To: Design
From: Engineering manager
Subject: Kick-off, bank lobby service robot

Bank groups want a robot that greets visitors, answers by voice and touch screen, and leads them to a counter. It drives on wheels, carries the screen on its chest and has a head with a face that turns to the speaker. We expect to sell 150 a year.

**Fit.** It parks in a bay 600 mm wide and 600 mm deep inside, with 20 mm free all round, so 560 by 560 mm is the limit. It must turn on the spot in a 750 mm aisle. Height 1.4 to 1.75 m. Two people load it into a van, so 55 kg at most.

**Dock.** 24 V. Two sprung fingers press upward at the rear, 60 mm apart, and meet the robot 45 mm above the floor.

**Duty.** Nine hours on a charge, at least 0.7 m/s, wheelchair ramps of 1 in 12, floors of stone that are mopped daily, 10 to 35 °C.

**Visitors.** The screen must be at least 19 inches, with nothing to touch above 1,220 mm, the wheelchair reach limit. The head turns at least 40 degrees each way.

**Safety.**
- A push of 13 per cent of its weight at 1.5 m, from any side, must not tip it.
- It stops before stairs.
- If it touches a foot, it stops before it presses hard.
- A finger caught by the head must be able to stop it.
- Staff can stop it at once, and can push it away by hand.

**Money.** Parts and labour at most 6,000 euros a robot; all tooling together at most 50,000 euros.

We are a small robot builder with sheet-metal and welding shops close by. Two people assemble everything by hand, without a hoist, and we can't pay for large steel moulds.

# The design

**What the lobby asks of the base**

The parts add up to about 51 kg. With the leads I budget 52 kg, or 510 N. The tipping push is 13 per cent of that, 66 N at 1.5 m, or 99 N m. Ballast doesn't help, because the push grows with the weight. Only the distance from the middle to the outermost support counts, and the bay caps that.

On a 1 in 12 ramp the slope takes 42 N, rolling about 10 N, and a start at 1 m/s² another 52 N: 104 N in all.

**Six wheels in a 560 mm square**

Two drive wheels on a middle axle let the robot turn on the spot. With one caster in front and one behind, the supports form a diamond. Its edge comes as near as 141 mm to the middle (210 × 190 / 283), which holds a push of only 9.4 per cent. Four corner casters do better. I set them 195 mm to each side and 208 mm fore and aft, as far out as their forks can swing inside the rim. With 18 mm of trail the contact comes in to 177 mm at worst.

Six rigid wheels don't stay down on a ramp. At its foot or crest the middle wheels are out of line by 208 / 2 / 12 = 8.7 mm. So each drive wheel hangs on a swinging arm with 18 mm of travel each way.

**Drive, grip and brakes**

A geared motor beside each wheel would have to share the 92 mm between tyre and frame with the suspension arm. A bought 6.5 inch hub motor sits inside its wheel and has no gearbox. The start on the ramp needs 104 / 2 × 0.085 = 4.4 N m a wheel, against 5 N m rated.

The spring is compressed by 10 mm and gives about 177 N at 56 mm from the pivot. That is 71 N at the wheel, 140 mm out. With the wheel's own weight, about 105 N rests on each tyre. The pivot is only 40 mm high, so thrust changes that load by 40 / 140 = 0.29 of itself. Starting on the ramp then needs a friction of about 0.43 forward and 0.58 in reverse, so on wet stone it must start gently.

At full bump a wheel carries about 156 N, 46 mm outside its arm. The 16 mm axle sees under 30 MPa, even with its bore and flat. The arm is milled from 6061 aluminium, because bush bore and axle seat must lie true to each other. Two dowels aim each fork.

Each motor has a 4 N m spring-applied brake. Together they give 94 N at the floor. At 52 kg that stops the robot from 0.8 m/s in about 0.23 m on a dry floor, with 70 ms of lag. A button frees the brakes while staff push the robot. That takes 14 W, which an empty pack can't give, so a small battery of 24 V and 0.8 Ah on the base plate steps in. Its 19 Wh last for over an hour, and the pack keeps it charged.

**Steel below, light covers above**

The base plate is 6 mm mild steel, stiff out to the casters and thick enough for M5 threads. A 3 mm rim is welded round it. The rim carries the bumper, guards the wheels and is the edge to lift by.

Four posts of 25 × 25 × 1.5 mm tube stand on it. A sideways 66 N puts 17 N on each post. Over half of the longest open bay, 400 mm, that is about 7 MPa, so welding and rivet nuts set the wall and not strength. Eight M8 screws hold the frame, which is lifted on by hand.

**Covers chosen for the tooling budget**

Injection moulds for shells a metre tall would use up the budget. The body is therefore thermoformed in 3 mm ABS over male tools, with 3 degrees of draft, and parted at the axle line so that the waist releases. The shells hang on bonded blocks with 1 mm of play at each screw. Over 850 mm and 15 K, ABS outgrows steel by about 0.9 mm.

The helmet needs bosses, a lap joint and rebates, which forming can't give. It is small enough for injection moulding in an aluminium two-plate tool. Ear caps, trims and blocks are printed in nylon powder, without tools.

**A screen within reach**

A 21.5 inch panel stood upright, with its top at the reach limit, would run down to about 740 mm, too low to read standing. Laid across, its lit area spans about 943 to 1,205 mm. It leans back by 12 degrees with the chest. A 2.5 mm steel bracket ties its VESA 100 holes to the front posts, so touches don't load the ABS.

**Seeing feet, floor and stairs**

A lidar in the head would miss feet. It sits at the base and looks out 122 mm above the floor. An open slot would let in mop water, so it looks through a red acrylic band that passes infrared. In front the band leans by 5 degrees: a mirrored pulse returns about 11 mm off the axis of a lens with 7 mm radius. A depth camera above the screen covers what stands higher.

Four sensors watch the floor about 450 mm ahead of the casters. A stop at 1 m/s² takes 0.32 m plus 0.056 m of lag, 0.38 m.

The bumper is a bought safety edge. It trips after 3 mm and gives 13 mm more. From 0.1 m/s the robot stops in about 10 mm, or 12 mm on mopped stone, so it reverses at that speed and slows to it near anything.

**A head that gives way**

A servo on the neck's axis would block the cables. It stands 60 mm aside and drives an 80 tooth wheel with 40 teeth. The neck shaft is hollow, with an 18 mm bore. A head of about 2 kg, taken at 0.1 m from the axis, needs some 0.2 N m to reach 60 degrees a second in 0.1 s, against 1.2 N m rated. The 66 N push loads the upper of two 6805 bearings with 452 N, which is light for it.

The pinion slips on its hub: 120 N × 0.2 × 2 faces × 15 mm gives 0.72 N m, so with the ratio of two the head slips near 1.5 N m. That is 20 N at 75 mm from the axis.

**Power and leads**

The mean draw is 59 W, so nine hours take 531 Wh. A 24 V pack of 25 Ah holds 600 Wh when new, and falls short once it has lost more than about a tenth. So I take one of 30 Ah: it holds 720 Wh, and at 80 per cent still 576 Wh. An insulating block carries the charging contacts down to 45 mm above the floor, 60 mm apart.

Motor leads leave through the hollow axles and have slack at the arms. Leads to the screen and head climb the rear posts under ties. Those to the rear shell's buttons, socket and loudspeakers hang in loops with 300 mm to spare, for drawing it back.

**Building and opening it**

Rim and plate are welded first. Casters, wheels, sensors, the small battery and lidar follow, then frame, shelves, neck and head. The front shell goes on before the screen. The battery slides in from behind, and rear band, rear shell and hatch close the robot. The hatch opens onto the upper shelf. A battery change needs rear shell and band off, which I accept for a pack that charges in place.

**Check against the brief**

- Bay: met, 554 by 542 mm of 560. Turning: met, about 665 mm in an aisle of 750. Height: met, 1,570 mm, between 1,400 and 1,750.
- Mass: 52 kg budgeted, 3 kg under the limit; to be weighed.
- Dock: met, 24 V, 60 mm apart and 45 mm high.
- Nine hours: met on paper, with about a quarter of the charge left in a new pack. At 80 per cent of its capacity the pack holds 576 Wh. That is only 8 per cent above the 531 Wh, so the mean draw must be measured.
- Speed: met, 0.8 m/s against 0.7. Ramp: torque and travel met; grip on wet stone to be tested. The driver's 1 m/s² must be lowered there, and even a steady climb needs a friction of about 0.23.
- Heat at 35 °C: an 80 mm fan sits in the hatch; to be tested.
- Screen: met, 21.5 inches against 19, top of the touch area at 1,205 mm, under the 1,220. Head: met, 45 degrees each way against 40.
- Tipping: missed. With the casters trailing inward it holds about 177 / 1,500 = 11.8 per cent sideways and 12.7 fore and aft, and less where its weight lies off the middle. It rocks sooner: the drive wheels carry 210 N, so the casters on the pushed side lift at (510 − 210) × 0.177 = 53 N m. To pass, the casters would have to stand 18 mm further out at each side and 5 mm at each end, which makes the base 590 mm wide. So four omni wheels, which have no trail, must replace them under squarer corners, further out than 195 mm by what an off-centre weight and the rocking take, and the drive wheels must droop less, to curb that rocking. Whether this fits the bay and the aisle has to be worked out, and it costs some of the sight before stairs.
- Stairs: 0.38 m of stop within 450 mm of sight on the level; to be tested. Down a 1 in 12 ramp that stop needs a friction of about 0.45, which wet stone may not give, so a lower speed for ramps must be worked out.
- Foot contact: missed in part. At 0.1 m/s the bumper stops it within its 13 mm, though with only 1 mm left on mopped stone, where that speed must be proved or lowered. But a toe lower than 55 mm passes under the bumper and can meet a caster. At full speed only the sensors keep it off people. A second safety edge must hang below the bumper, as low as ramps allow and open at the rear for the dock. It must unclip, since it covers the rim by which the robot is lifted. At the corners the casters swing to within 4 mm of the bumper's outline and leave it no room, so its place has to be worked out together with the omni wheels. For full speed the lidar needs a stop zone wired straight to the brakes, at a price still to be found.
- Finger at the head: slips at 20 N; to be tested, since the gap under the chin narrows as it turns.
- Stop: met on the level, by the stop button on the upper back. It drops the brakes, which take 0.23 m from 0.8 m/s, or about 0.38 m on mopped stone. Down a wet ramp they take longer, so the lower speed for ramps must suit this stop too. Hand pushing: met, with an empty pack too, since the brake release has a small battery of its own.
- Cost and tooling: not costed, so neither the 6,000 euros a robot nor the 50,000 for tooling is shown to be kept; both need quotes before release. Formed shells, one small pair of mouldings, printed trim and bought hub motors serve them.

**It can still tip and catch a toe**

The model that follows has none of the changes this list calls for. Those for tipping and feet hold up its release, as do the speed for ramps and the quotes.

design.py (build123d, millimetres) builds the pieces and their assembly, and ends with product, the parts list, where each made piece names the folder of its shop programs. Its other words: bodies: what moves as one, the first standing still; joins: how the copies of a body hold; joints: a tree, each at 0 in the pose drawn; stops: copies that meet at the end of a range; couples: gears, screws, belts and cables; rolls: how it runs on the floor; springs: their two ends; cables: drawn only; order: each copy with the way it comes from, and how far; show: about six seconds of the product at work; along: threaded on before the wire is fixed; yearly: how many are made in a year; spec: the ratings, loads, sizes and flows of such a product; drives: what moves each axis. Part 1 of 4:

FILE: design.py
"""Bank lobby reception robot: two sprung hub wheels, four casters, a chest touch screen and a panning helmet head."""

import functools
import math

from build123d import *


sin = lambda degrees: math.sin(math.radians(degrees))
cos = lambda degrees: math.cos(math.radians(degrees))
tan = lambda degrees: math.tan(math.radians(degrees))
grid = lambda pitch, x=0, y=0: [(x + a * pitch[0] / 2, y + b * pitch[1] / 2) for a in (1, -1) for b in (1, -1)]
ON_FLOOR = (Align.CENTER, Align.CENTER, Align.MIN)
HANGING = (Align.CENTER, Align.CENTER, Align.MAX)
SIDES = (1, -1)  # the robot's left, then its right
CLEAR = {3: 3.4, 4: 4.5, 5: 5.5, 8: 9, 10: 10.5}  # clearance holes
CLINCH = {3: (4.2, 6.3, 1.5), 4: (5.4, 7.9, 2)}  # clinch nuts: shank, body, height
PITCH = {3: 0.5, 4: 0.7, 5: 0.8, 8: 1.25, 10: 1.5}
BOND = 0.1  # glue line
LEAD_IN, SLEEVE_CHAMFER = 0.5, 0.3
EDGE_BREAK = 0.3  # chamfer on the cut edges of the base plate and under its rim, where the robot is lifted
TAPPED, BLIND_TAP, TAP_RUN_OUT = 6, 10, 2.5  # depth of the blind M3 threads, of the M4 and M5 ones, and of the drilling beyond

# ---- Body. A profile is a list of corners: height, size, and half the length of the blend there
WALL = 3  # formed ABS
DRAFT = 3  # of every formed wall
LEAN = 12  # front of the skirt, and the screen
HEM_Z, KNEE_Z, WAIST_Z, YOKE_Z, SHOULDER_Z = 165, 242, 930, 1190, 1291
HEM_HALF, HEM_R = 263, 105
HEM_DEPTH = 257  # from the axle to the front and to the back
HALF_WIDTH = [(HEM_Z, HEM_HALF, 0), (205, HEM_HALF, 35), (480, 221, 150), (950, 125, 70), (1115, 198, 65), (YOKE_Z, 194, 0)]
FRONT = [(HEM_Z, HEM_DEPTH, 0), (KNEE_Z, HEM_DEPTH, 38), (YOKE_Z, HEM_DEPTH - (YOKE_Z - KNEE_Z) * tan(LEAN), 0)]
REAR = [*FRONT[:2], (WAIST_Z, HEM_DEPTH - (WAIST_Z - KNEE_Z) * tan(LEAN), 80), (1120, 142, 55), (YOKE_Z, 138, 0)]
CORNER_X = [(HEM_Z, 100, 0), (205, 100, 35), (950, 55, 70), (1115, 85, 65), (YOKE_Z, 85, 0)]  # length of a corner, across
CORNER_Y = [(HEM_Z, 100, 0), (205, 100, 35), (YOKE_Z, 50, 0)]  # and fore and aft
SEAM = 1.5  # gap between covers
YOKE_ROUND = (85, 30, 42)  # the shoulders round off by this much at the sides, the front and the back
YOKE_CORNER = (50, 40)  # corners of their flat top
TRIM_X, TRIM_W, TRIM_Z, TRIM_T, TRIM_BOND = 93, 62, 1205, 2.4, 0.2  # red straps over the shoulders
CHEST_WINDOW, CHEST_WINDOW_Z = (144, 136, 6), 1066  # for the screen bracket
SONAR_Z, SONAR_PITCH, SONAR_EYES, SONAR_D, SONAR_HOLE = 183, 118, 23, 14, 14.5
REAR_SONAR_X = 90
HATCH, HATCH_Z = (190, 310, 20), 500
HATCH_SCREWS, HATCH_OPENING, HATCH_LAP = (168, 270), (150, 280, 16), 11
FAN_UP, FAN, FAN_T, FAN_PITCH, FAN_BORE, FAN_HUB = 88, 80, 25, 71.5, 76.4, 35
VENT_W, VENT_PITCH, INLET_DOWN = 4, 8, 90
SPEAKER_UP, SPEAKER_X, SPEAKER_W, SPEAKER_PITCH, SPEAKER_CUT = 212, 42, 66, 53, 61  # above the hatch's middle
GRILLE_HOLE, GRILLE_RINGS, SPEAKER_POST = 4, ((0, 1), (11, 8), (22, 16)), 6
PORT_Z, PORT_X, BUTTON_D, SOCKET_D = 305, 25, 19, 12  # power button and charging socket
RELEASE_Z = 825  # a button that frees the brakes while it is held, so that staff can push the robot
STOP_Z, STOP_D, STOP_HOLE = 1038, 22, 22.5  # 22 mm stop button to IEC 60947-5-1
BLOCK_Z, BLOCK, BLOCK_T, BLOCK_SEAT = (305, 780, 1155), 26, 14, 4  # bonded blocks that hang the shells
FRONT_BLOCK_X, REAR_BLOCK_X, BLOCK_BORE, BLOCK_SPIGOT = (120, 52, 52), 74, 12, (15, 1.8)
FLOAT_HOLE, WASHER = 6, (10, 1)  # each shell screw has 1 mm of play all round, under a captive washer
CLIP_Z, CLIP, TONGUE, TONGUE_UP = (290, 760), (40, 30, 3), (100, 26, 4), 8  # strips behind the seams

# ---- Base
CASTER_H, PLATE_T = 70, 6  # the plate is stiff out to the casters, and each thread in it is a diameter long or more
DECK = CASTER_H + PLATE_T
BAND_IN, BAND_T, BAND_Z, BAND_H = 4, 3, 85.5, 84.5
BAND_LEAN, BAND_KNEE = 5, 103  # its face leans back about this height, so that it mirrors the lidar's pulse away from the lens
BAND_SCREWS, BAND_HOLE = [(20, 148), (60, 110)], 5.5  # at each end of a band: from the seam, and from the floor
BUMPER_OUT, BUMPER_Z, BUMPER_H, BUMPER_R = 14, 55, 30, 11
BUMPER_WALL, BUMPER_FOOT, BUMPER_END, BUMPER_LEAD, BUMPER_GLAND = 2.5, 2.5, 1, (100, 80), 6  # the safety edge's hollow section, and where its lead leaves
BASE_RIM_IN, BASE_RIM_T, BASE_RIM_TOP, WHEEL_GUARD = BAND_IN + BAND_T + BOND / 2, 3, 100, (80, 160)  # steel behind bumper and band, raised beside the wheels
BAND_RAIL, BAND_RAIL_END, BAND_RAIL_PLAY = (14, 4), 30, 0.5  # behind the top edge of the front band
PLATE_IN = BASE_RIM_IN + BASE_RIM_T + BOND  # the plate's edge lies this far inside the hem
SHEET, THIN = 2, 1.5  # brackets and trays
CASTER_X, CASTER_Y = 195, 208  # in the corners, as far out as their forks can swing inside the rim
CASTER_D, CASTER_W, CASTER_TRAIL, CASTER_HEAD, CASTER_STEM, CASTER_HUB, CASTER_SHEET = 50, 18, 18, (36, 4), (10, 15), 22, 2
LIDAR_Y, LIDAR_D, LIDAR_BASE, LIDAR_HEAD, LIDAR_HOLES = -150, 76, 18, 23, (40, 32)  # its head turns 60 behind the band, which the beam meets at 57 degrees at most
HAT_TOP, HAT_W, HAT_L, HAT_H, HAT_HOLES = 68, 114, 46, 16, (98, 28)  # lidar mount
# From 0.8 m/s the robot stops in 380 on the driver's ramp, and in 375 on its brakes over mopped stone, each with 70 ms of lag.
# It passes the crest of a wheelchair ramp, 1 in 12, and stops before a sharper one as it does before a step of 60
DROP_X, DROP_Y, DROP_EYE, DROP_DOWN, DROP_OUT = 200, 140, (9, 76), 17, 10  # drop sensors: they see the floor 450 ahead of a caster's wheel and 90 outside it
DROP_BODY, DROP_EARS, DROP_PITCH, DROP_SOCKET = (21, 20, 13), (35, 10, 2), 28, (9, 5, 4)
HOLDER_POST, HOLDER_T, HOLDER_FOOT, HOLDER_SCREWS = (10, 70), 5, (14, 36, 4), [(0, 12), (0, 25)]
CONTACT_Y, CONTACT_BLOCK, CONTACT, CONTACT_X, CONTACT_PITCH, CONTACT_BOLT_X = 215, (116, 52, 22), (36, 44, 3), 30, 30, 48
CONTACT_SINK = 6.8  # for ISO 10642 M3
PACK, PACK_Y, PACK_PLAY = (116, 230, 85), 74, 0.4
RELEASE_PACK, RELEASE_AT, RELEASE_EARS, RELEASE_HOLES = (56, 64, 34), (-150, 150), (30, 88, 2), [(0, -38), (0, 38)]  # a small battery that frees the brakes when the pack is empty
TRAY_H, TRAY_HOLES, PAD, PAD_SQUEEZE, STRAP_W, STRAP_Y = 16, (86, 246), (100, 24, 3), 0.9, 24, 107
TRAY_END, TRAY_EAR = 56, 18  # widths of its end flanges, and of the flat ears beside them
GROMMET, GROMMET_BORE, GROMMET_LIP = 20, 14, 2

# ---- Drive wheels and their suspension
TRACK, WHEEL_D, TYRE_W, RIM_D = 420, 170, 44, 128  # 6.5 inch hub motors
AXLE_D, AXLE_FLAT, AXLE_END, AXLE_BORE, AXLE_COLLAR = 16, 6.5, 74, 9, 21
STATOR_D, STATOR_W, HUB_BEARING, HUB_BEARING_AT = 104, 22, (17, 30, 7), 15.5
BRAKE_D, BRAKE_L, BRAKE_AT = 64, 22, 23  # two of 4 N m stop the robot from 0.8 m/s in 0.23 m on a dry floor, and hold it on a ramp of 1 in 6
AXLE_Z = WHEEL_D / 2
ARM_X, ARM_W, ARM_L, ARM_R, PIVOT_Z = 150, 27.8, 140, 12, 40  # the pivot is low, so that thrust changes a wheel's load by only 0.29 of itself
ARM_KNEE, ARM_HEEL, ARM_TAIL, ARM_BELLY, ARM_FILLET, CLAMP_GAP = 107, 113, 21, 17, 6, 0.2
CAP, CAP_NOSE, CAP_T, CAP_HOLES, CAP_TAP = (27, 38), 38, 10, (16, 26), 12  # its screws are tightened to 4 N m
PIVOT_D, PIVOT_L, BUSH_D, BUSH_L, BUSH_FLANGE = 10, 40, 12, 10, 1
FORK_GAP, FORK_IN, FORK_OUT, FORK_L, FORK_H, FORK_FLOOR, FORK_PITCH = 30, 14, 9.5, 28, 43, 5, 16
FORK_LUGS, FORK_PIVOT = (-(FORK_GAP + FORK_IN) / 2, (FORK_GAP + FORK_OUT) / 2), CASTER_H - PIVOT_Z
FORK_HOLES, FORK_DOWELS = [(x, s * FORK_PITCH / 2) for x in FORK_LUGS for s in SIDES], [(x, 0) for x in FORK_LUGS]
DOWEL_D, DOWEL_L, DOWEL_SEAT, DOWEL_TIGHT, DOWEL_FREE = 4, 10, 6, 3.97, 4.1  # they aim the wheels
SPRING_AT, SPRING_D, SPRING_WIRE, SPRING_COILS, SPRING_L, SPRING_FREE = 56, 24, 3.2, 6.5, 47, 57  # 105 N on each wheel and 3 N more a mm; 55 N are left at full droop
SPRING_SEAT, SPRING_WAY, SPRING_POCKET = (25, 2), 30, 26  # in the arm, the plate and the cap
SPRING_CAP, SPRING_CAP_SCREWS = (56, 34, 26), [(-22, 0), (22, 0)]  # its screws take hold before the spring does, and draw it down
BUMP_BUFFER, BUMP_Y, DROOP_BUFFER, DROOP_Y = (14, 5), -48, (12, 3), -47  # rubber stops, under the plate and on it
SWING = 7.5  # of an arm, each way: 18 mm at the wheel; the foot and the crest of a ramp of 1 in 6 take 17
WHEEL_SLOT, ARM_SLOT = (56, 188), (101, -37, 41)  # in the base plate; the arm's (inner end, front, rear) reaches in under the motor's lead

# ---- Frame and shelves
TUBE, TUBE_WALL, TUBE_R = 25, 1.5, 2
POST_X, POST_Y = 80, (-22, 70)
FRAME_Y = sum(POST_Y) / 2
FOOT, FOOT_BOLTS = (32, 212, 10), (-94, -72, 72, 94)
TOP_Z, TOP_T, TOP_PLATE, TOP_PLATE_Y, TOP_CABLE_X = 1230, 4, (196, 132, 6), 28, 58
POST_L = TOP_Z - DECK - FOOT[2]
RAIL_TOP, SIDE_RAIL_Z, RIVET_X, RIVET_HOLE, RIVET_HEAD = (240, 430), (600, 940), (25, 45), 7, 1
DRIVER_WAY = 12  # through the upper rails, over the lower shelf's screws
OUTRIGGER_H, OUTRIGGER_T, OUTRIGGER_END = 30, 3, 11
TIE_Z, TIE_W, TIE_T, BUNDLE = (680, 830, 975), 4.8, 1.3, 6  # cable ties round the rear posts
GROUND_AT, TERMINAL_T, TERMINAL_L = (78, 160), 0.8, 12  # where the ground lead meets the base plate, on a spot masked from the powder coat
SHELF_W, SHELF_H, SHELF_Y = 131, 16, ((-190, 198), (-165, 192))
BOARD, BOARD_T, BOARD_R, BOARD_HOLES, BOARD_SCREW, BOARD_Y, STANDOFF_D, STANDOFF_L = (110, 100), 1.6, 3, (100, 90), 3.2, 138, 4.2, 10
SHELF_HOLES, SOCKET_H, SOCKET_IN = [[(s * x, y) for s in SIDES for y in POST_Y] for x in RIVET_X], 8, 9
UNITS = {  # shelf, middle, size and tapped holes of each boxed unit
    "Wheel driver": (0, (0, -108), (97, 150, 31), grid((76, 120))),
    "Converter": (0, (-26, 24), (60, 60, 32), [(-20, 0), (20, 0)]),
    "Amplifier": (0, (34, 24), (44, 60, 20), [(-14, 0), (14, 0)]),
    "Computer": (1, (0, -98), (115, 115, 48), grid((84, 84))),
    "Navigation unit": (1, (0, 24), (100, 60, 25), [(-38, 0), (38, 0)]),
}
SOCKETS = {  # on each unit's lid, from the robot's right to its left
    "Wheel driver": ["right motor", "supply", "CAN", "left motor"],
    "Converter": ["computer", "navigation", "screen", "face", "fan", "input", "amplifier"],
    "Amplifier": ["supply", "audio", "right speaker", "left speaker"],
    "Computer": ["supply", "depth camera", "microphones", "Ethernet", "face camera", "face", "screen", "touch", "audio"],
    "Navigation unit": ["lidar", "supply", "Ethernet", "serial"],
}
PLUGS = {  # on the maker's boards
    "Power board": {"battery": (-2, 40), "drive": (-22, -40), "contacts": (-47, 4), "socket": (-47, -10), "converter": (48, 31), "button": (33, 44), "release": (48, 17),
                    "stop": (48, 3), "left brake": (48, -12), "right brake": (48, -23), "link": (22, -44), "reserve": (-47, 37)},
    "Base controller": {"left front sonar": (47, -33), "middle sonar": (47, -20), "left front drop": (47, -8), "front edge": (47, 2), "left rear drop": (47, 14), "left rear sonar": (47, 27),
                        "CAN": (-47, -33), "right front sonar": (-47, -20), "right front drop": (-47, -8), "rear edge": (-47, 2), "right rear drop": (-47, 14), "right rear sonar": (-47, 27),
                        "link": (-27, 42), "servo": (26, 42), "serial": (22, -42)},
}

# ---- Screen, in its own frame: x across, y up the glass, z toward the visitor
SCREEN_Y, SCREEN_Z = -133, 1075
BEZEL, BEZEL_R, BEZEL_EDGE, LIT = (525, 320), 9, 4.5, (476, 268)
BEZEL_DEPTH, COVER_WALL = 28, 2.5
DISPLAY, GLASS_T, DISPLAY_BOX, TAPE_T = (500, 294, 22), 2, (300, 180, 10), 1
DISPLAY_HOLES = [(x, y) for x in (-236, 0, 236) for y in (-134, 134)]
VESA = 100  # VESA MIS-D 100, four M4
DISPLAY_BACK = -COVER_WALL - TAPE_T - DISPLAY[2]
VESA_FACE = DISPLAY_BACK - DISPLAY_BOX[2]
CROWN, CROWN_R, CROWN_H, CROWN_RUN, CROWN_BLEND, BACK_WINDOW = (436, 236), 36, 12, 20, 10, (146, 136, 6)  # back cover
BEZEL_BLOCK, BEZEL_BLOCK_X, BEZEL_BLOCK_PLAY = (24, 6.2), 170, 0.3  # bonded into the bezel, round the display
BACK_VENT_X, BACK_VENTS, BACK_VENT_L = 172, 5, 110
MOUNT_T, MOUNT_W, MOUNT_H, MOUNT_GROMMET = 2.5, 132, 124, 60  # screen bracket
MOUNT_FLANGE, MOUNT_Z, MOUNT_PITCH, MOUNT_SLOT = (184, 120), 1054, 84, 8  # its flanges lie on the front posts, and slots take up the weldment's error
DISPLAY_SOCKETS = {"video": (0, 12, 15, 6), "touch": (11, -8, 9, 8), "supply": (-12, -8, 7, 7)}  # HDMI A, USB B and DC: place and size, with room for each plug's body
HOOD, HOOD_R, HOOD_EDGE, CAMERA_WINDOW, CAMERA_UP = (226, 42), 36, 5, (175, 25), 17.5
HOOD_AT, HOOD_FRONT, HOOD_BACK, HOOD_SCREW_X = 16, 13, -24, 70
HOOD_SLOT, HOOD_SLOT_X = (18, 8.5), 91  # in the hood's floor, behind the bezel: it passes a USB A plug
DUCT_W, DUCT_DEPTH, DUCT_WALL, DUCT_END = 26, 22, 1.5, (40, 69)  # covers the hood's leads down to the bracket
HOOD_GASKET, GASKET_SQUEEZE = (220, 22, 2), 0.3  # keeps taps on the screen from the microphones
CAMERA, CAMERA_SCREW_X, MIC, MIC_PITCH, PANE_T = (160, 18, 27), 50, (120, 3, 12), 35, 2

# ---- Neck
NECK_Y, COLLAR_D = 46, 83
COLLAR_H, COLLAR_FLOOR, COLLAR_BORE, COLLAR_PCD = 22, 4, 49, 68
NECK_BEARING, INNER_RING = (25, 37, 7), 28.8  # 6805
HOUSING_D, HOUSING_PCD, HOUSING_FLANGE, SPIGOT, HOUSING_LIP = 58, 50, (79, 8), (38, 3), 33.5
HOUSING_Z, HOUSING_TOP = TOP_Z + TOP_T, SHOULDER_Z - WALL
BEARING_Z = (1236, 1274)
BORE_CLIP, SHAFT_CLIP = (39, 1.4, 1.6), (23.9, 1.2, 1.3)  # groove, ring, slot: the grooves of DIN 472 37 and DIN 471 25
BORE_CLIP_W = 3.3  # a spiral ring without lugs: it bears on the outer race alone, and stays 2 clear of the shaft
SHAFT_Z, SHAFT_BORE, SHAFT_SHANK, SHAFT_FLANGE, SHAFT_PILOT, HEAD_PCD = 1206, 18, 28, (46, 7), (24, 1.2), 35
MODULE, GEAR_TEETH, PINION_TEETH, BACKLASH, GEAR_Z, GEAR_W, PINION_W = 1, 80, 40, 0.1, 1211, 10, 8
KEY, KEY_L, KEY_SEAT, KEYWAY = 4, 8, 2.2, 2
PIN_D, PIN_HOLE, PIN_L, PIN_SEAT, PIN_R, PAN, PAN_STOP = 5, 4.97, 20, 8, 33, 45, 50
SERVO, SERVO_EARS, SERVO_HOLES, SERVO_AXIS, SERVO_UP, SERVO_EAR_T = (40.4, 20, 36.7), 54.5, (49.5, 10), 10.1, 10, 2.5
HORN_D, HORN_T, HORN_TOP, HORN_PCD, HORN_PILOT = 20, 4, 16.6, 14, 6
CLUTCH_D, CLUTCH_L, CLUTCH_FLANGE, CLUTCH_WEB, CLUTCH_POCKET = 25, 15, (36, 3), 4, 20.5  # the pinion's hub
SHIM, WAVE_BORE, WAVE_T, WAVE_H, WAVES = (25.1, 35, 1), 25.3, 0.4, 1.2, 2  # DIN 988 shims; nested wave washers, 2.1 high when free and 60 N each as fitted
SERVO_Y = NECK_Y - MODULE * (GEAR_TEETH + PINION_TEETH) / 2

# ---- Head, from the point where the ears' axis crosses the neck's. An outline is half width, rise, drop, and fullness above and below
HEAD_Z = 1437
HELMET = (106, 133, 140, 2.8, 2.55)
HELMET_BROW = (86, 100, 121, 3.8, 2.8)  # what the outline would come to at BROW_Y
BROW_Y, FACE_Y, FACE_Z, FACE_R, FACE_EDGE = -112, -108, -13, 420, 6
NAPE_Y, HELMET_WALL, FACE_WALL, HELMET_SEAM, HELMET_LAP, LAP_DRAFT = 120, 3, 4, 0.4, 2.5, 4
MOULD_DRAFT = 0.8  # of the helmet's halves
FACE_CORNER, FACE_ROOT = 2.5, 1.5  # inside radii: from the face to the side wall, and to the rim, the camera's box and the bosses
OPENING, SURROUND, SURROUND_W, SURROUND_UP = (71.5, 77, 105, 4.8, 3.2), (89, 100, 125, 4.0, 3.0), 6.5, 1.6
SURROUND_SUNK, WINDOW_LAP, MASK_Y, MASK_T, MASK_OPENING = 0.9, 4, -89, 1, (54, 72, 98, 5, 3.2)
BROW_WINDOW, BROW_WINDOW_Z = (72, 15), 98
FACE_CAMERA, FACE_DISPLAY, FACE_BOARD = (52, 7, 5), (115, 184, 4), (70, 60, 11)  # 8 inch panel
FACE_SOCKET, FACE_SLOT = (6, 2.9, 4.3), (9, 6, 1)  # the camera's JST SH socket stands through a slot, and is plugged from inside the helmet
EAR_D, EAR_SEAT, EAR_RING, EAR_TIP, EAR_CAP_D = 114, 92, 117, 133, 104
EAR_LEDGE, EAR_LEDGE_W = 101.5, 2  # in the helmet's front half
HEAD_FLOOR, HEAD_ROOF, HEAD_FLOOR_W, HEAD_TAB_Y, HEAD_TAB_H, HEAD_RIB = -115, 88, 60, 45, 34, 13  # head frame
FACE_SCREWS = [(x, z) for x in (-81, 81) for z in (-52, 38)]
NAPE_SCREWS, NAPE_BOSS, NAPE_BORE = [(x, z) for x in (-18, 18) for z in (HEAD_FLOOR + 23, HEAD_ROOF - 23)], 11, 6.5
FACE_PAD_Z, PILOT, INSERT_DEEP = (58, -84), 2.3, 1.5
UPRIGHT_Y = MASK_Y + MASK_T + FACE_DISPLAY[2] + PAD[2] - PAD_SQUEEZE


# ---- Outlines and frames that several pieces share
def faired(corners, z):
    """A profile's size at height z: straight from corner to corner, with a parabolic blend at each."""
    slopes = [(b[1] - a[1]) / (b[0] - a[0]) for a, b in zip(corners, corners[1:])]
    size = corners[0][1] + slopes[0] * (z - corners[0][0])
    for (height, _, blend), before, after in zip(corners[1:-1], slopes, slopes[1:]):
        past = z - height
        size += (after - before) * (past if past > blend else max(past + blend, 0) ** 2 / (4 * blend))
    return size


def slope(corners, z):
    return faired(corners, z + 0.5) - faired(corners, z - 0.5)


def inside(corners, z, wall):
    """The same, one wall further in."""
    return faired(corners, z) - wall * math.hypot(1, slope(corners, z))


def half_outline(z, half, depth, corner_x, corner_y, side, mid=0, start=0):
    """Side, corner, face, corner and side of the body at height z; side is -1 for the front, and start is the distance from the parting."""
    corner = Vector(half - depth * tan(DRAFT), mid + side * depth, z)
    begin = Vector(half - start * tan(DRAFT), mid + side * start, z)
    a, b = corner + Vector(corner_y * tan(DRAFT), -side * corner_y), corner - Vector(corner_x, 0)
    curve = [a, a + (corner - a) * 0.56, b + (corner - b) * 0.56, b]
    across = lambda p: Vector(-p.X, p.Y, p.Z)
    return [Edge.make_line(begin, a), Edge.make_bezier(*curve), Edge.make_line(b, across(b)), Edge.make_bezier(*map(across, curve[::-1])), Edge.make_line(across(a), across(begin))]


def body_outline(z, side, wall, start=SEAM / 2):
    return half_outline(z, inside(HALF_WIDTH, z, wall), inside(FRONT if side < 0 else REAR, z, wall), faired(CORNER_X, z) - wall, faired(CORNER_Y, z) - wall, side, start=start)


def steps(first, last, count):
    return [first + (last - first) * k / (count - 1) for k in range(count)]


def shell_sections(side):
    """The wall of a half shell, from the hem to the yoke."""
    sections = []
    for z in steps(HEM_Z, YOKE_Z - SEAM, 56):
        outer, inner = body_outline(z, side, 0), body_outline(z, side, WALL)
        sections.append(Face(Wire([*outer, Edge.make_line(outer[-1] @ 1, inner[-1] @ 1), *inner[::-1], Edge.make_line(inner[0] @ 0, outer[0] @ 0)])))
    return sections


@functools.cache
def yoke(wall, below=0):
    """The shoulders as a solid, one wall inside their skin; below: degrees by which it runs on under their rim."""
    sections = []
    for angle in steps(-below, 90, 19):
        z, turned = YOKE_Z + (SHOULDER_Z - YOKE_Z - wall) * sin(angle), 1 - cos(max(angle, 0))
        half, front, rear = (faired(profile, z + wall * sin(angle)) - wall - (rounding - wall) * turned for profile, rounding in zip((HALF_WIDTH, FRONT, REAR), YOKE_ROUND))
        corner_x, corner_y = ((profile[-1][1] - wall) * (1 - turned) + top * turned for profile, top in zip((CORNER_X, CORNER_Y), YOKE_CORNER))
        mid = NECK_Y * max(sin(angle), 0) ** 2
        sections.append(Wire([*half_outline(z, half, front + mid, corner_x, corner_y, -1, mid), *half_outline(z, half, rear - mid, corner_x, corner_y, 1, mid)]))
    return Solid.make_loft(sections)


def hem_corners(inset, setback=0):
    half, depth = HEM_HALF - inset, HEM_DEPTH - inset - setback
    return [(half, 0), (half - depth * tan(DRAFT), -depth), (depth * tan(DRAFT) - half, -depth), (-half, 0)]


def hem_plan(inset):
    """The base seen from above, this far inside the hem."""
    corners = hem_corners(inset)
    with BuildSketch() as plan:
        Polygon(*corners[::-1], *[(x, -y) for x, y in corners[1:3]], align=None)
        fillet([v for v in plan.vertices() if abs(v.Y) > 1], HEM_R - inset)
    return plan.sketch


def bent(points, thickness, radius=None):
    """The section of a bent strip along its middle line; the inside radius is one thickness, unless given."""
    with BuildSketch() as section:
        with BuildLine():
            FilletPolyline(*points, radius=(radius or thickness) + thickness / 2)
        trace(line_width=thickness)
    return section.sketch


def oval(outline, grow=0):
    """One of the head's outlines, as a face."""
    half, rise, drop = (size + grow for size in outline[:3])
    edges = []
    for high, full, way in ((rise, outline[3], 1), (drop, outline[4], -1)):
        reach = lambda angle: (abs(cos(angle)) ** full + abs(sin(angle)) ** full) ** (-1 / full)
        points = [(way * half * reach(a) * cos(a), way * high * reach(a) * sin(a)) for a in steps(0, 180, 17)]
        edges.append(Edge.make_spline(points, tangents=[(0, way), (0, -way)]))
    return Face(Wire(edges))


def across(y):
    """The plane across the robot at y, facing forward."""
    return Plane.XZ.offset(-y)


def helmet_sections(side, wall=0):
    """The front (-1) or the rear half of the helmet; the room inside runs on past the seam."""
    start, sections = -2 * HELMET_LAP if wall else HELMET_SEAM, []
    if side < 0:
        straight = -BROW_Y * tan(MOULD_DRAFT) / (HELMET[2] - HELMET_BROW[2])
        for y in steps(-start, BROW_Y, 10):
            share = straight * y / BROW_Y + (1 - straight) * max(y / BROW_Y, 0) ** 2.6
            sections.append(across(y) * oval([a + (b - a) * share for a, b in zip(HELMET, HELMET_BROW)], -wall * (1 + share / 6)))
    else:
        for angle in steps(0, 86, 16):
            size = (cos(angle) ** 2.3 + sin(angle) ** 2.3) ** (-1 / 2.3)
            y = start + (NAPE_Y - wall - start) * size * sin(angle)
            outline = [(a - wall - y * tan(MOULD_DRAFT)) * size * cos(angle) for a in HELMET[:3]] + [n + (2.1 - n) * sin(angle) ** 3 for n in HELMET[3:]]
            sections.append(across(y) * oval(outline))
    return sections


def face_ball(depth):
    """The sphere of the face, this far under its skin."""
    return Solid.make_sphere(FACE_R - depth, Plane((0, FACE_Y + FACE_R, FACE_Z)))


def face_layer(outline, top, bottom):
    """What lies within an outline, between two depths under the face's skin."""
    return Solid.extrude(across(BROW_Y - 10) * outline, (0, 50, 0)).intersect(face_ball(top))[0].cut(face_ball(bottom))


def involute_gear(teeth):
    """Spur teeth of 20 degrees pressure angle, with a tooth on +x."""
    pitch = MODULE * teeth / 2
    involute = lambda r: math.degrees(math.tan(a := math.acos(pitch * cos(20) / r)) - a)
    flank = lambda r: 90 / teeth - math.degrees(BACKLASH / 2 / pitch) + involute(pitch) - involute(r)
    point = lambda r, angle: (r * cos(angle), r * sin(angle))
    root, tip, edges = max(pitch - 1.25 * MODULE, pitch * cos(20)), pitch + MODULE, []
    for k in range(teeth):
        at, on = 360 * k / teeth, 360 * (k + 1) / teeth
        edges += [Edge.make_three_point_arc(*[point(r, at - flank(r)) for r in (root, pitch, tip)]), Edge.make_line(point(tip, at - flank(tip)), point(tip, at + flank(tip))),
                  Edge.make_three_point_arc(*[point(r, at + flank(r)) for r in (tip, pitch, root)]), Edge.make_line(point(root, at + flank(root)), point(root, on - flank(root)))]
    return Face(Wire(edges))


def at(x, y, z, way=(0, 0, 1), along=None):
    """A place whose z points along way, and whose x along along."""
    return Location(Plane((x, y, z), x_dir=along or ((0, way[0], 0) if way[0] else (1, 0, 0)), z_dir=way))


def on_wall(side, z, x=0, depth=0):
    """A place on the flat of the front (-1) or rear shell, depth under its skin: z points out, y up the wall."""
    profile = FRONT if side < 0 else REAR
    return at(x, side * faired(profile, z), z, (0, side, -slope(profile, z)), (-side, 0, 0)) * Pos(0, 0, -depth)


def ring(diameter, count=4, start=45):
    return [(diameter / 2 * cos(start + 360 * k / count), diameter / 2 * sin(start + 360 * k / count)) for k in range(count)]


def block_face(side, z):
    """How far from the axle the upright face of a bonded block lies, in front (-1) or behind."""
    return inside(FRONT if side < 0 else REAR, z, WALL + BOND) - BLOCK_T


def half_hoop(inset, thickness, end, setback=0):
    """The section of a strip round the front half of the base, by its outer face; it ends so far short of the middle, and its front is set back so far."""
    corners = hem_corners(inset + thickness / 2, setback)
    return bent([(corners[0][0] - end * tan(DRAFT), -end), *corners[1:3], (corners[3][0] + end * tan(DRAFT), -end)], thickness, HEM_R - inset - thickness)


FLIP = Rot(180, 0, 0)
SCREEN = Location((0, SCREEN_Y, SCREEN_Z), (90 - LEAN, 0, 0))
HOOD_SEAT = Location((0, BEZEL[1] / 2 - (BEZEL_DEPTH - HOOD_AT) * tan(DRAFT), -HOOD_AT), (DRAFT, 0, 0))  # on the bezel
HEAD = Pos(0, NECK_Y, HEAD_Z)
BROW = Pos(0, FACE_Y + FACE_R, FACE_Z) * Rot(90 - math.degrees(math.asin((BROW_WINDOW_Z - FACE_Z) / FACE_R)), 0, 0) * Pos(0, 0, FACE_R - 1.2)  # in the head
FACE_CAMERA_SEAT = at(0, BROW.position.Y + 1.2, BROW.position.Z, (0, -1, 0))
HATCH_FACE = on_wall(1, HATCH_Z)
CASTERS = grid((2 * CASTER_X, 2 * CASTER_Y))
DROP_HOLDERS = [Location((x, y, DECK), (0, 0, (180 if y > 0 else 0) - math.copysign(DROP_OUT, x * y))) for x, y in grid((2 * DROP_X, 2 * DROP_Y))]
DROP_SEAT = at(0, -DROP_EYE[0], DROP_EYE[1], (0, -cos(DROP_DOWN), -sin(DROP_DOWN)))  # on a holder
BAND_SEATS = [at(s * (HEM_HALF - BAND_IN - y * tan(DRAFT)), -y, z, (s * cos(DRAFT), -sin(DRAFT), 0), (0, 0, 1)) for s in SIDES for y, z in BAND_SCREWS]
BUMPER_OUTLET = at(BUMPER_LEAD[0], BASE_RIM_IN - BOND - HEM_DEPTH, BUMPER_LEAD[1], (0, 1, 0))
SONARS = [(-1, x) for x in (-SONAR_PITCH, 0, SONAR_PITCH)] + [(1, -REAR_SONAR_X), (1, REAR_SONAR_X)]
SPEAKERS = [(s * SPEAKER_X, SPEAKER_UP) for s in SIDES]
FORKS = [at(s * ARM_X, -ARM_L, CASTER_H, (0, 0, -1), (s, 0, 0)) for s in SIDES]
SPRING_CAPS = [Pos(s * ARM_X, SPRING_AT - ARM_L, DECK) for s in SIDES]
MOUNT_FACE = Pos(0, POST_Y[0] - TUBE / 2 - RIVET_HEAD, MOUNT_Z)  # the screen bracket's flanges lie on the heads of four rivet nuts
MOUNT_SEATS = [MOUNT_FACE * at(x, 0, z, (0, -1, 0)) for x, z in grid((2 * POST_X, MOUNT_PITCH))]
SERVO_SCREWS = grid(SERVO_HOLES, SERVO_AXIS - SERVO[0] / 2)
flat = lambda place: (place.position.X, place.position.Y)
BASE_TAPPED = {  # the base plate's tapped holes, by thread
    3: [GROUND_AT, *[(RELEASE_AT[0] + x, RELEASE_AT[1] + y) for x, y in RELEASE_HOLES], *grid(TRAY_HOLES, 0, PACK_Y), *[flat(holder * Pos(*p)) for holder in DROP_HOLDERS for p in HOLDER_SCREWS]],
    4: grid(HAT_HOLES, 0, LIDAR_Y),
    5: [flat(cap * Pos(*p)) for cap in SPRING_CAPS for p in SPRING_CAP_SCREWS],
}
CONTACT_BOLTS = [(s * CONTACT_BOLT_X, CONTACT_Y) for s in SIDES]
BASE_DRILLED = {CLEAR[4]: CONTACT_BOLTS, DOWEL_FREE: [flat(fork * Pos(*p)) for fork in FORKS for p in FORK_DOWELS]}
BEZEL_BLOCKS = [*[Pos(x, y) for x, y in grid((2 * BEZEL_BLOCK_X, DISPLAY[1] + BEZEL_BLOCK[1] + 2 * BEZEL_BLOCK_PLAY))],
                *[Location((s * ((DISPLAY[0] + BEZEL_BLOCK[1]) / 2 + BEZEL_BLOCK_PLAY), 0, 0), (0, 0, 90)) for s in SIDES]]
TOP_TAPPED = [(x, y + SERVO_Y) for x, y in SERVO_SCREWS]


# ---- Body shells
def sonar_holes(side):
    with BuildSketch() as holes:
        with Locations([(x, SONAR_Z) for s, x in SONARS if s == side]), GridLocations(SONAR_EYES, 0, 2, 1):
            Circle(SONAR_HOLE / 2)
    return holes.sketch


def front_openings():
    """Seen from the front."""
    with BuildSketch() as openings:
        add(sonar_holes(-1))
        with Locations((0, CHEST_WINDOW_Z)):
            RectangleRounded(*CHEST_WINDOW)
    return openings.sketch


def rear_openings():
    """Seen from behind."""
    with BuildSketch() as openings:
        add(sonar_holes(1))
        with Locations([(s * REAR_BLOCK_X, z) for s in SIDES for z in BLOCK_Z]):
            Circle(BLOCK_SPIGOT[0] / 2 + 0.2)
    return openings.sketch


def service_openings():
    """Square to the back of the skirt, from the hatch's middle."""
    with BuildSketch() as openings:
        RectangleRounded(HATCH[0] + 2 * SEAM, HATCH[1] + 2 * SEAM, HATCH[2] + SEAM)
        for x, z, d in ((PORT_X, PORT_Z, BUTTON_D), (-PORT_X, PORT_Z, SOCKET_D), (0, RELEASE_Z, BUTTON_D)):
            with Locations((-x, (z - HATCH_Z) / cos(LEAN))):
                Circle(d / 2 + 0.1)
        for radius, count in GRILLE_RINGS:
            with Locations(SPEAKERS), PolarLocations(radius, count):
                Circle(GRILLE_HOLE / 2)
    return openings.sketch


def make_front_shell():
    with BuildPart() as shell:
        loft(shell_sections(-1))
        extrude(Plane.XZ * front_openings(), HEM_DEPTH + 10, dir=(0, -1, 0), mode=Mode.SUBTRACT)
    return shell.part


def make_rear_shell():
    with BuildPart() as shell:
        loft(shell_sections(1))
        extrude(Plane.XZ * rear_openings(), HEM_DEPTH + 10, dir=(0, 1, 0), mode=Mode.SUBTRACT)
        extrude(HATCH_FACE * Pos(0, 0, -2 * WALL) * service_openings(), 3 * WALL, mode=Mode.SUBTRACT)
        with Locations(on_wall(1, STOP_Z)):
            Cylinder(STOP_HOLE / 2, 4 * WALL, mode=Mode.SUBTRACT)
    return shell.part


def shoulder_openings():
    with BuildSketch() as openings:
        with Locations((0, NECK_Y)):
            Circle(COLLAR_BORE / 2)
            with Locations(ring(COLLAR_PCD)):
                Circle(CLEAR[4] / 2)
    return openings.sketch


def make_shoulder_cover():
    with BuildPart() as cover:
        add(yoke(0))
        add(yoke(WALL, 5), mode=Mode.SUBTRACT)
        extrude(Plane.XY.offset(SHOULDER_Z + 1) * shoulder_openings(), -2 * WALL, mode=Mode.SUBTRACT)
    return cover.part


def make_left_shoulder_trim():
    with BuildPart() as trim:
        with BuildSketch(Plane.XZ):
            with Locations((TRIM_X, TRIM_Z)):
                RectangleRounded(TRIM_W, 120, 18, align=(Align.CENTER, Align.MIN))
        extrude(amount=160, both=True)
        add(yoke(-TRIM_T - TRIM_BOND), mode=Mode.INTERSECT)
        add(yoke(-TRIM_BOND), mode=Mode.SUBTRACT)
    return trim.part


def make_right_shoulder_trim():
    with BuildPart() as trim:
        add(mirror(make_left_shoulder_trim(), Plane.YZ, mode=Mode.PRIVATE))
    return trim.part


def make_hatch():
    with BuildPart() as hatch:
        with BuildSketch():
            RectangleRounded(*HATCH)
            with Locations(grid(HATCH_SCREWS)):
                Circle(CLEAR[4] / 2, mode=Mode.SUBTRACT)
            with Locations(grid((FAN_PITCH, FAN_PITCH), 0, FAN_UP)):
                Circle(CLEAR[5] / 2, mode=Mode.SUBTRACT)
            for k in range(-4, 5):  # the fan's outlet, and the inlet under it
                with Locations((0, FAN_UP + k * VENT_PITCH)):
                    SlotOverall(round(2 * math.sqrt((FAN_BORE / 2) ** 2 - (k * VENT_PITCH) ** 2)), VENT_W, mode=Mode.SUBTRACT)
                with Locations((0, k * VENT_PITCH - INLET_DOWN)):
                    SlotOverall(FAN, VENT_W, mode=Mode.SUBTRACT)
        extrude(amount=WALL)
    return hatch.part


def make_hatch_frame():
    """Bonded behind the hatch's opening; its top carries the loudspeakers."""
    with BuildPart() as frame:
        with BuildSketch() as plan:
            Rectangle(HATCH[0] + 2 * HATCH_LAP, HATCH[1] + 2 * HATCH_LAP)
            Rectangle(2 * SPEAKER_X + SPEAKER_W + 10, SPEAKER_UP + SPEAKER_W / 2 + 4, align=(Align.CENTER, Align.MIN))
            fillet(plan.vertices(), 10)
            RectangleRounded(*HATCH_OPENING, mode=Mode.SUBTRACT)
            with Locations(grid(HATCH_SCREWS)):
                Circle(CLINCH[4][0] / 2, mode=Mode.SUBTRACT)
            with Locations(SPEAKERS):
                Circle(SPEAKER_CUT / 2 - 3, mode=Mode.SUBTRACT)
                with Locations(grid((SPEAKER_PITCH, SPEAKER_PITCH))):
                    Circle(STANDOFF_D / 2, mode=Mode.SUBTRACT)
        extrude(amount=SHEET)
    return frame.part


def block_wedge(side, z):
    """A block's side: its upright face on z = 0, and its top leaning with the wall."""
    low, high = (block_face(side, z + up) - block_face(side, z) + BLOCK_T for up in (-BLOCK / 2, BLOCK / 2))
    with BuildSketch(Plane.YZ) as wedge:
        Polygon((-BLOCK / 2, 0), (BLOCK / 2, 0), (BLOCK / 2, high), (-BLOCK / 2, low), align=None)
    return wedge.sketch


def make_front_block():
    """It is screwed to its outrigger first and bonded there, so the frame itself is the jig."""
    with BuildPart() as block:
        extrude(block_wedge(-1, BLOCK_Z[1]), BLOCK / 2, both=True)
        fillet(block.edges().filter_by(Axis.Z), 3)
        Cylinder(2.5, 8 + INSERT_DEEP, align=ON_FLOOR, mode=Mode.SUBTRACT)  # heat-set insert M4
    return block.part


def make_rear_block(z=BLOCK_Z[1]):
    """Its spigot finds a routed hole in the shell."""
    with BuildPart() as block:
        extrude(block_wedge(1, z), BLOCK / 2, both=True)
        fillet(block.edges().filter_by(Axis.Z), 3)
        Cylinder(BLOCK_SPIGOT[0] / 2, BLOCK_T + BLOCK_SPIGOT[1], align=ON_FLOOR)
        chamfer(block.edges().sort_by(Axis.Z)[-1], SLEEVE_CHAMFER)
        Hole(FLOAT_HOLE / 2)
        with Locations((0, 0, BLOCK_SEAT)):
            Cylinder(BLOCK_BORE / 2, BLOCK_T, align=ON_FLOOR, mode=Mode.SUBTRACT)
    return block.part


def make_top_block():
    return make_rear_block(BLOCK_Z[2])


def make_seam_clip():
    """Bridges a side seam from inside: bonded to the front shell, and the rear one slides over it."""
    length, width, thick = CLIP
    fall = length / 2 * tan(DRAFT)
    with BuildPart() as clip:
        with BuildSketch(Plane.XZ):
            Polygon((0, 0), (-length / 2, -fall), (-length / 2, -thick - fall), (length / 2, -thick - fall), (length / 2, -fall), align=None)
        extrude(amount=width / 2, both=True)
        fillet(clip.edges().filter_by(Axis.Z), 4)
    return clip.part


def make_seam_tongue():
    with BuildPart() as tongue:
        with BuildSketch():
            RectangleRounded(*TONGUE)
        extrude(amount=WALL)
    return tongue.part


# ---- Band, rim and bumper, in the robot's heights; the same half serves front and rear
BAND_FACE = Plane((0, BAND_IN - HEM_DEPTH, BAND_KNEE), (1, 0, 0), (0, cos(BAND_LEAN), -sin(BAND_LEAN)))  # z points into the robot


def band_body(wall):
    """The band as a solid, one wall inside its skin: upright at the sides, and leaning in front."""
    with BuildPart() as body:
        with BuildSketch(Plane.XY.offset(BAND_Z)):
            Polygon(*hem_corners(BAND_IN + wall, -10)[::-1], align=None)
        extrude(amount=BAND_H)
        split(bisect_by=BAND_FACE.offset(wall))
        fillet(body.faces().sort_by(Axis.Y)[0].edges().sort_by(SortBy.LENGTH)[:2], HEM_R - BAND_IN - wall)
    return body.part


def make_band_window():
    """Red acrylic that passes the infrared of the lidar and the drop sensors."""
    with BuildPart() as band:
        add(band_body(0))
        add(band_body(BAND_T), mode=Mode.SUBTRACT)
        split(bisect_by=across(-SEAM / 2))
        with Locations(BAND_SEATS):
            Cylinder(BAND_HOLE / 2, 4 * BAND_T, mode=Mode.SUBTRACT)
    return band.part


def make_band_rail():
    """Welded onto both wheel guards, it takes a kick on the band above the lidar's plane, with no post in the beam."""
    width, thick = BAND_RAIL
    setback = (WHEEL_GUARD[1] + thick - BAND_KNEE) * tan(BAND_LEAN)
    with BuildPart() as rail:
        extrude(half_hoop(BASE_RIM_IN + BAND_RAIL_PLAY, width, BAND_RAIL_END, setback), thick, dir=(0, 0, 1))
    return rail.part


def rolled_rim():
    """The rim with its edges as cut."""
    length, top = WHEEL_GUARD
    with BuildPart() as rim:
        extrude(Plane.XY.offset(BUMPER_Z) * half_hoop(BASE_RIM_IN, BASE_RIM_T, BOND), top - BUMPER_Z, dir=(0, 0, 1))
        with BuildSketch(Plane.YZ) as above:
            Polygon((-HEM_DEPTH, BASE_RIM_TOP), (-length, BASE_RIM_TOP), (-length, top), (0, top), (0, top + 10), (-HEM_DEPTH, top + 10), align=None)
            fillet([v for v in above.vertices() if abs(v.X + length) < 1], 8)
        extrude(amount=HEM_HALF, both=True, mode=Mode.SUBTRACT)
        with Locations(BAND_SEATS):
            Cylinder(4 / 2, 6 * BAND_T, mode=Mode.SUBTRACT)  # M4
        with Locations(BUMPER_OUTLET):
            Cylinder(BUMPER_GLAND / 2 + 0.25, 4 * BASE_RIM_T, mode=Mode.SUBTRACT)
    return rim.part


def make_base_rim():
    """Stitch welded round the base plate: it carries the bumper, backs the band, guards the wheels, and is the edge to lift the robot by."""
    with BuildPart() as rim:
        add(rolled_rim())
        chamfer([edge for edge in rim.edges().group_by(Axis.Z)[0] if edge.length > 2 * BASE_RIM_T], EDGE_BREAK)
    return rim.part


def bumper_body(wall, foot):
    """The bumper as a solid, one wall inside its skin and clear of its foot."""
    with BuildPart() as body:
        extrude(Plane.XY.offset(BUMPER_Z + wall) * hem_plan(wall - BUMPER_OUT), BUMPER_H - 2 * wall)
        fillet(body.edges().filter_by(Plane.XY), BUMPER_R - wall)
        extrude(Plane.XY.offset(BUMPER_Z) * hem_plan(BASE_RIM_IN - BOND - foot), BUMPER_H, mode=Mode.SUBTRACT)
        split(bisect_by=across(-BUMPER_END - wall))
    return body.part


def make_bumper():
    """A safety edge: pressed 3 mm anywhere along it, it closes its contact, and it gives 13 mm more. Its contact drops the brakes, which stop the robot
    from 0.1 m/s in 10 mm (12 on mopped stone), lag included: the speed at which it reverses, and to which lidar and sonars slow it within half a metre of anything."""
    with BuildPart() as bumper:
        add(bumper_body(0, 0))
        add(bumper_body(BUMPER_WALL, BUMPER_FOOT), mode=Mode.SUBTRACT)
        with Locations(BUMPER_OUTLET):
            Cylinder(BUMPER_GLAND / 2, 2 * BASE_RIM_T, align=ON_FLOOR)  # the lead's gland, which finds a hole in the rim
    return bumper.part


# ---- Screen
def bezel_body(wall, depth=BEZEL_DEPTH):
    """The bezel as a solid, one wall inside its skin."""
    with BuildPart() as body:
        for z in (-depth, -wall):
            inset = wall + (z + BEZEL_DEPTH) * tan(DRAFT)
            with BuildSketch(Plane.XY.offset(z)):
                RectangleRounded(BEZEL[0] - 2 * inset, BEZEL[1] - 2 * inset, BEZEL_R - inset)
        loft()
        fillet(body.edges().group_by(Axis.Z)[-1], BEZEL_EDGE - wall)
    return body.part


def bezel_window():
    with BuildSketch() as window:
        RectangleRounded(LIT[0] + 2, LIT[1] + 2, 3.5)
    return window.sketch


HOOD_SCREWS = [s * HOOD_SCREW_X for s in SIDES]


def make_screen_bezel():
    with BuildPart() as bezel:
        add(bezel_body(0))
        add(bezel_body(COVER_WALL, BEZEL_DEPTH + 1), mode=Mode.SUBTRACT)
        extrude(bezel_window(), -2 * COVER_WALL, mode=Mode.SUBTRACT)
        with Locations([HOOD_SEAT * at(x, 0, 0, (0, 1, 0)) for x in HOOD_SCREWS]):
            Cylinder(CLEAR[3] / 2, 4 * COVER_WALL, mode=Mode.SUBTRACT)
    return bezel.part


def make_bezel_block():
    """Locates the display, and takes a screw of the back cover."""
    with BuildPart() as block:
        with BuildSketch():
            RectangleRounded(*BEZEL_BLOCK, 1)
        extrude(amount=-DISPLAY_BACK - COVER_WALL - BOND)
        chamfer(block.edges().group_by(Axis.Z)[0], LEAD_IN)
        Cylinder(PILOT / 2, 9, align=ON_FLOOR, mode=Mode.SUBTRACT)
    return block.part


def crown_body(lift, margin=0):
    """The back cover's form, lift above its inside, on a slab; z points away from the display."""
    angle = math.degrees(math.atan2(CROWN_H, CROWN_RUN))
    with BuildPart() as body:
        for z, inset in ((lift, -lift * tan(angle / 2)), (lift + CROWN_H, CROWN_RUN - lift * tan(angle / 2))):
            with BuildSketch(Plane.XY.offset(z)):
                RectangleRounded(CROWN[0] - 2 * inset, CROWN[1] - 2 * inset, CROWN_R - inset)
        loft()
        fillet(body.edges().group_by(Axis.Z)[-1], CROWN_BLEND + lift)
        with Locations((0, 0, lift)):
            Box(BEZEL[0] + margin, BEZEL[1] + margin, 10, align=HANGING)
        fillet([e for e in body.edges().filter_by_position(Axis.Z, lift - 0.01, lift + 0.01) if abs(e.center().X) < CROWN[0] / 2 + 5 and abs(e.center().Y) < CROWN[1] / 2 + 5], CROWN_BLEND - lift)
    return body.part


def back_cover_plan():
    inset = COVER_WALL + SEAM
    with BuildSketch() as plan:
        RectangleRounded(BEZEL[0] - 2 * inset, BEZEL[1] - 2 * inset, BEZEL_R - inset)
        RectangleRounded(*BACK_WINDOW, mode=Mode.SUBTRACT)
        with Locations(DISPLAY_HOLES):
            Circle(CLEAR[4] / 2, mode=Mode.SUBTRACT)  # wide, for the plastic to grow
        with Locations(BEZEL_BLOCKS):
            Circle(CLEAR[3] / 2, mode=Mode.SUBTRACT)
        with Locations((-BACK_VENT_X, 0), (BACK_VENT_X, 0)), GridLocations(VENT_PITCH, 0, BACK_VENTS, 1):
            SlotOverall(BACK_VENT_L, VENT_W, rotation=90, mode=Mode.SUBTRACT)
    return plan.sketch


def make_screen_back():
    with BuildPart() as cover:
        extrude(back_cover_plan(), 2 * CROWN_H)
        add(crown_body(COVER_WALL), mode=Mode.INTERSECT)
        add(crown_body(0), mode=Mode.SUBTRACT)
    return cover.part


def make_display_tape():
    with BuildPart() as tape:
        with BuildSketch():
            RectangleRounded(DISPLAY[0] - 2, DISPLAY[1] - 2, 3)
            RectangleRounded(LIT[0] + 4, LIT[1] + 4, 3, mode=Mode.SUBTRACT)
        extrude(amount=TAPE_T)
    return tape.part


HOOD_SLOT_Z = HOOD_BACK + COVER_WALL + HOOD_SLOT[1] / 2


def hood_front(inset):
    with BuildSketch() as front:
        RectangleRounded(HOOD[0] - 2 * inset, 2 * (HOOD[1] - inset), HOOD_R - inset)
        split(bisect_by=Plane.XZ.offset(-inset), keep=Keep.BOTTOM)
    return front.sketch

def make_camera_hood():
    with BuildPart() as hood:
        extrude(Plane.XY.offset(HOOD_BACK) * hood_front(0), HOOD_FRONT - HOOD_BACK, dir=(0, 0, 1))
        fillet([e for e in hood.edges().filter_by(Plane.XY) if e.center().Y > 1], HOOD_EDGE)
        extrude(Plane.XY.offset(HOOD_BACK + COVER_WALL) * hood_front(COVER_WALL), HOOD_FRONT - HOOD_BACK - COVER_WALL - PANE_T - 2, dir=(0, 0, 1), mode=Mode.SUBTRACT)
        for grow, depth in ((0.4, PANE_T + BOND), (-5, 3 * PANE_T)):  # the window's rebate, then its opening
            with BuildSketch(Plane.XY.offset(HOOD_FRONT)):
                with Locations((0, CAMERA_UP)):
                    SlotOverall(CAMERA_WINDOW[0] + grow, CAMERA_WINDOW[1] + grow)
            extrude(amount=-depth, mode=Mode.SUBTRACT)
        with Locations([at(x, 0, 0, (0, 1, 0)) for x in HOOD_SCREWS]):
            Cylinder(4, CAMERA_UP - CAMERA[1] / 2 - 0.5, align=ON_FLOOR)
            Cylinder(3.5, TAPE_T - GASKET_SQUEEZE - BOND, align=HANGING)  # seats on the bezel, through the gasket
            Cylinder(PILOT / 2, 2 * CAMERA_UP, mode=Mode.SUBTRACT)
        with BuildSketch(Plane(at(HOOD_SLOT_X, 0, HOOD_SLOT_Z, (0, 1, 0)))):
            RectangleRounded(*HOOD_SLOT, 1.5)
        extrude(amount=COVER_WALL, mode=Mode.SUBTRACT)
        with Locations([(s * CAMERA_SCREW_X, CAMERA_UP, HOOD_BACK) for s in SIDES]):
            Cylinder(CLEAR[3] / 2, 4 * COVER_WALL, mode=Mode.SUBTRACT)
        with Locations(at(0, HOOD[1], (HOOD_FRONT + HOOD_BACK) / 2, (0, 1, 0))), GridLocations(MIC_PITCH, 0, 4, 1):
            Cylinder(1.5, 4 * COVER_WALL, mode=Mode.SUBTRACT)  # microphone ports
    return hood.part


def make_hood_gasket():
    with BuildPart() as gasket:
        with BuildSketch():
            RectangleRounded(*HOOD_GASKET)
            with Locations([(x, 0) for x in HOOD_SCREWS]):
                Circle(9 / 2, mode=Mode.SUBTRACT)
        extrude(amount=TAPE_T)
    return gasket.part


def duct_body(wall):
    """In the screen's frame, slanting from under the hood's slot to the top of the bracket."""
    (end_x, low), top, half, back = DUCT_END, BEZEL[1] / 2, DUCT_W / 2 - wall, DISPLAY_BACK - DUCT_DEPTH + wall
    with BuildPart() as body:
        with BuildSketch(Plane.XY.offset(DISPLAY_BACK)):
            Polygon((end_x - half, low), (end_x + half, low), (HOOD_SLOT_X + half, top), (HOOD_SLOT_X - half, top), align=None)
        extrude(amount=-DUCT_DEPTH)
        with BuildSketch(Plane.YZ):
            Polygon((low, 0), (low, back), (top - DUCT_W, back), (top, HOOD_BACK - HOOD_AT + wall), (top, 0), align=None)
        extrude(amount=BEZEL[0], mode=Mode.INTERSECT)
    return body.part


def make_lead_duct():
    with BuildPart() as duct:
        add(duct_body(0))
        add(duct_body(DUCT_WALL), mode=Mode.SUBTRACT)
        with Locations(Pos(0, 0, DISPLAY_BACK) * FLIP):
            add(crown_body(COVER_WALL + BOND, 10), mode=Mode.SUBTRACT)
    return duct.part


def make_camera_window():
    with BuildPart() as window:
        with BuildSketch():
            SlotOverall(*CAMERA_WINDOW)
        extrude(amount=PANE_T)
    return window.part


# ---- Head
EARS = [at(s * EAR_SEAT, 0, 0, (s, 0, 0), (0, 1, 0)) for s in SIDES]


def seam_notch(place, radius, side):
    """A round notch that opens toward the seam, where the mould's halves shut on each other."""
    with BuildPart() as notch:
        with BuildSketch(Plane(place)):
            Circle(radius)
            with Locations((0, side * radius * sin(LAP_DRAFT))):
                Trapezoid(2 * (radius * cos(LAP_DRAFT) + 10 * tan(LAP_DRAFT)), 10, 90 - LAP_DRAFT, rotation=90 - 90 * side, align=(Align.CENTER, Align.MAX))
        extrude(amount=60)
    return notch.part


def helmet_notches(side):
    """For the ears and the neck; the front half keeps a ledge for each ear."""
    bores = [(EAR_D / 2, -4)] if side > 0 else [(EAR_D / 2 - EAR_LEDGE_W, -4), (EAR_D / 2, EAR_LEDGE - EAR_SEAT)]
    return [*[seam_notch(ear * Location((0, 0, start), (0, 0, -90)), bore + BOND, side) for ear in EARS for bore, start in bores], seam_notch(Pos(0, 0, -HELMET[2] - 38), COLLAR_D / 2 + 2, side)]


def drafted(diameter, length):
    """A round boss or core pin on z = 0, which widens with z."""
    return Solid.make_cone(diameter / 2, diameter / 2 + length * tan(MOULD_DRAFT), length)


def face_tunnel(grow, back):
    """The face's opening, from y = back forward."""
    return Solid.make_loft([(across(back - depth) * oval(OPENING, grow + depth * tan(MOULD_DRAFT))).outer_wire() for depth in (0, 30)])


def brow_pocket(grow):
    with BuildSketch(Plane(BROW)) as pocket:
        Ellipse(BROW_WINDOW[0] / 2 + grow, BROW_WINDOW[1] / 2 + grow)
    return pocket.sketch


def camera_pocket(wall):
    """For the face camera; z points forward."""
    with BuildPart() as pocket:
        with BuildSketch(Plane(FACE_CAMERA_SEAT).offset(-FACE_CAMERA[2] - BOND - wall)):
            RectangleRounded(FACE_CAMERA[0] + 1 + 2 * wall, FACE_CAMERA[1] + 1 + 2 * wall, 1 + wall)
        extrude(amount=16, taper=-MOULD_DRAFT)
    return pocket.part


def helmet_lap(grow, start, end):
    """The cone on which the halves overlap."""
    return Solid.make_loft([(across(y) * oval(HELMET, grow - HELMET_WALL / 2 - y * tan(LAP_DRAFT))).outer_wire() for y in (start, end)])


def make_helmet_front():
    with BuildPart() as room:
        loft(helmet_sections(-1, HELMET_WALL))
        add(face_ball(FACE_WALL), mode=Mode.INTERSECT)
        fillet(room.faces().filter_by(GeomType.SPHERE).edges(), FACE_CORNER)
        add([face_tunnel(WINDOW_LAP - 1, MASK_Y - BOND), camera_pocket(2)], mode=Mode.SUBTRACT)  # rim that carries the mask, and the camera's box
        with Locations([at(x, UPRIGHT_Y, z, (0, -1, 0)) for x, z in FACE_SCREWS]):
            add(drafted(6.5, 30), mode=Mode.SUBTRACT)
        fillet([edge for root in room.faces().filter_by(GeomType.SPHERE)[0].inner_wires() for edge in root.edges()], FACE_ROOT)
    with BuildPart() as helmet:
        loft(helmet_sections(-1))
        add(face_ball(0), mode=Mode.INTERSECT)
        fillet(helmet.faces().filter_by(GeomType.SPHERE).edges(), FACE_EDGE)
        add(helmet_lap(0, -1, HELMET_LAP))  # lip into the rear half
        add(room.part, mode=Mode.SUBTRACT)
        add([*helmet_notches(-1), face_tunnel(0, MASK_Y + 2), camera_pocket(0)], mode=Mode.SUBTRACT)
        add(face_layer(oval(OPENING, WINDOW_LAP + 0.5), -3, PANE_T + BOND), mode=Mode.SUBTRACT)
        add(face_layer(oval(SURROUND, 0.7).cut(oval(SURROUND, -SURROUND_W - 0.3)).face(), -3, SURROUND_SUNK + BOND), mode=Mode.SUBTRACT)
        extrude(brow_pocket(0.6), 6, dir=(0, -1, 0), mode=Mode.SUBTRACT)
        with BuildSketch(Plane(FACE_CAMERA_SEAT)):
            RectangleRounded(*FACE_SLOT)
        extrude(amount=-2 * FACE_CAMERA[2], mode=Mode.SUBTRACT)
        with Locations([at(x, UPRIGHT_Y, z, (0, -1, 0)) for x, z in FACE_SCREWS]):
            Cylinder(PILOT / 2, 9, align=ON_FLOOR, mode=Mode.SUBTRACT)
    return helmet.part


NAPE_SEATS = [at(x, HEAD_TAB_Y, z, (0, 1, 0)) for x, z in NAPE_SCREWS]


def make_helmet_rear():
    with BuildPart() as room:
        loft(helmet_sections(1, HELMET_WALL))
        with Locations(NAPE_SEATS):
            add(drafted(NAPE_BOSS, NAPE_Y), mode=Mode.SUBTRACT)
    with BuildPart() as helmet:
        loft(helmet_sections(1))
        add(room.part, mode=Mode.SUBTRACT)
        add(helmet_lap(0.25, 0, HELMET_LAP + 2 * HELMET_SEAM), mode=Mode.SUBTRACT)  # rebate for the lip
        add(helmet_notches(1), mode=Mode.SUBTRACT)
        with Locations([seat * Pos(0, 0, HELMET_WALL) for seat in NAPE_SEATS]):
            add(drafted(NAPE_BORE, NAPE_Y), mode=Mode.SUBTRACT)
            Cylinder(CLEAR[3] / 2, 3 * HELMET_WALL, mode=Mode.SUBTRACT)
    return helmet.part


def make_face_surround():
    """It ends at each side of the brow window."""
    with BuildPart() as surround:
        add(face_layer(oval(SURROUND).cut(oval(SURROUND, -SURROUND_W)).face(), -SURROUND_UP, SURROUND_SUNK))
        with BuildSketch(across(FACE_Y)):
            with Locations((0, BROW_WINDOW_Z)):
                Rectangle(BROW_WINDOW[0] + 2, 2 * BROW_WINDOW[1])
        extrude(amount=-30, mode=Mode.SUBTRACT)
    return surround.part


def make_face_window():
    with BuildPart() as window:
        add(face_layer(oval(OPENING, WINDOW_LAP), 0, PANE_T))
    return window.part
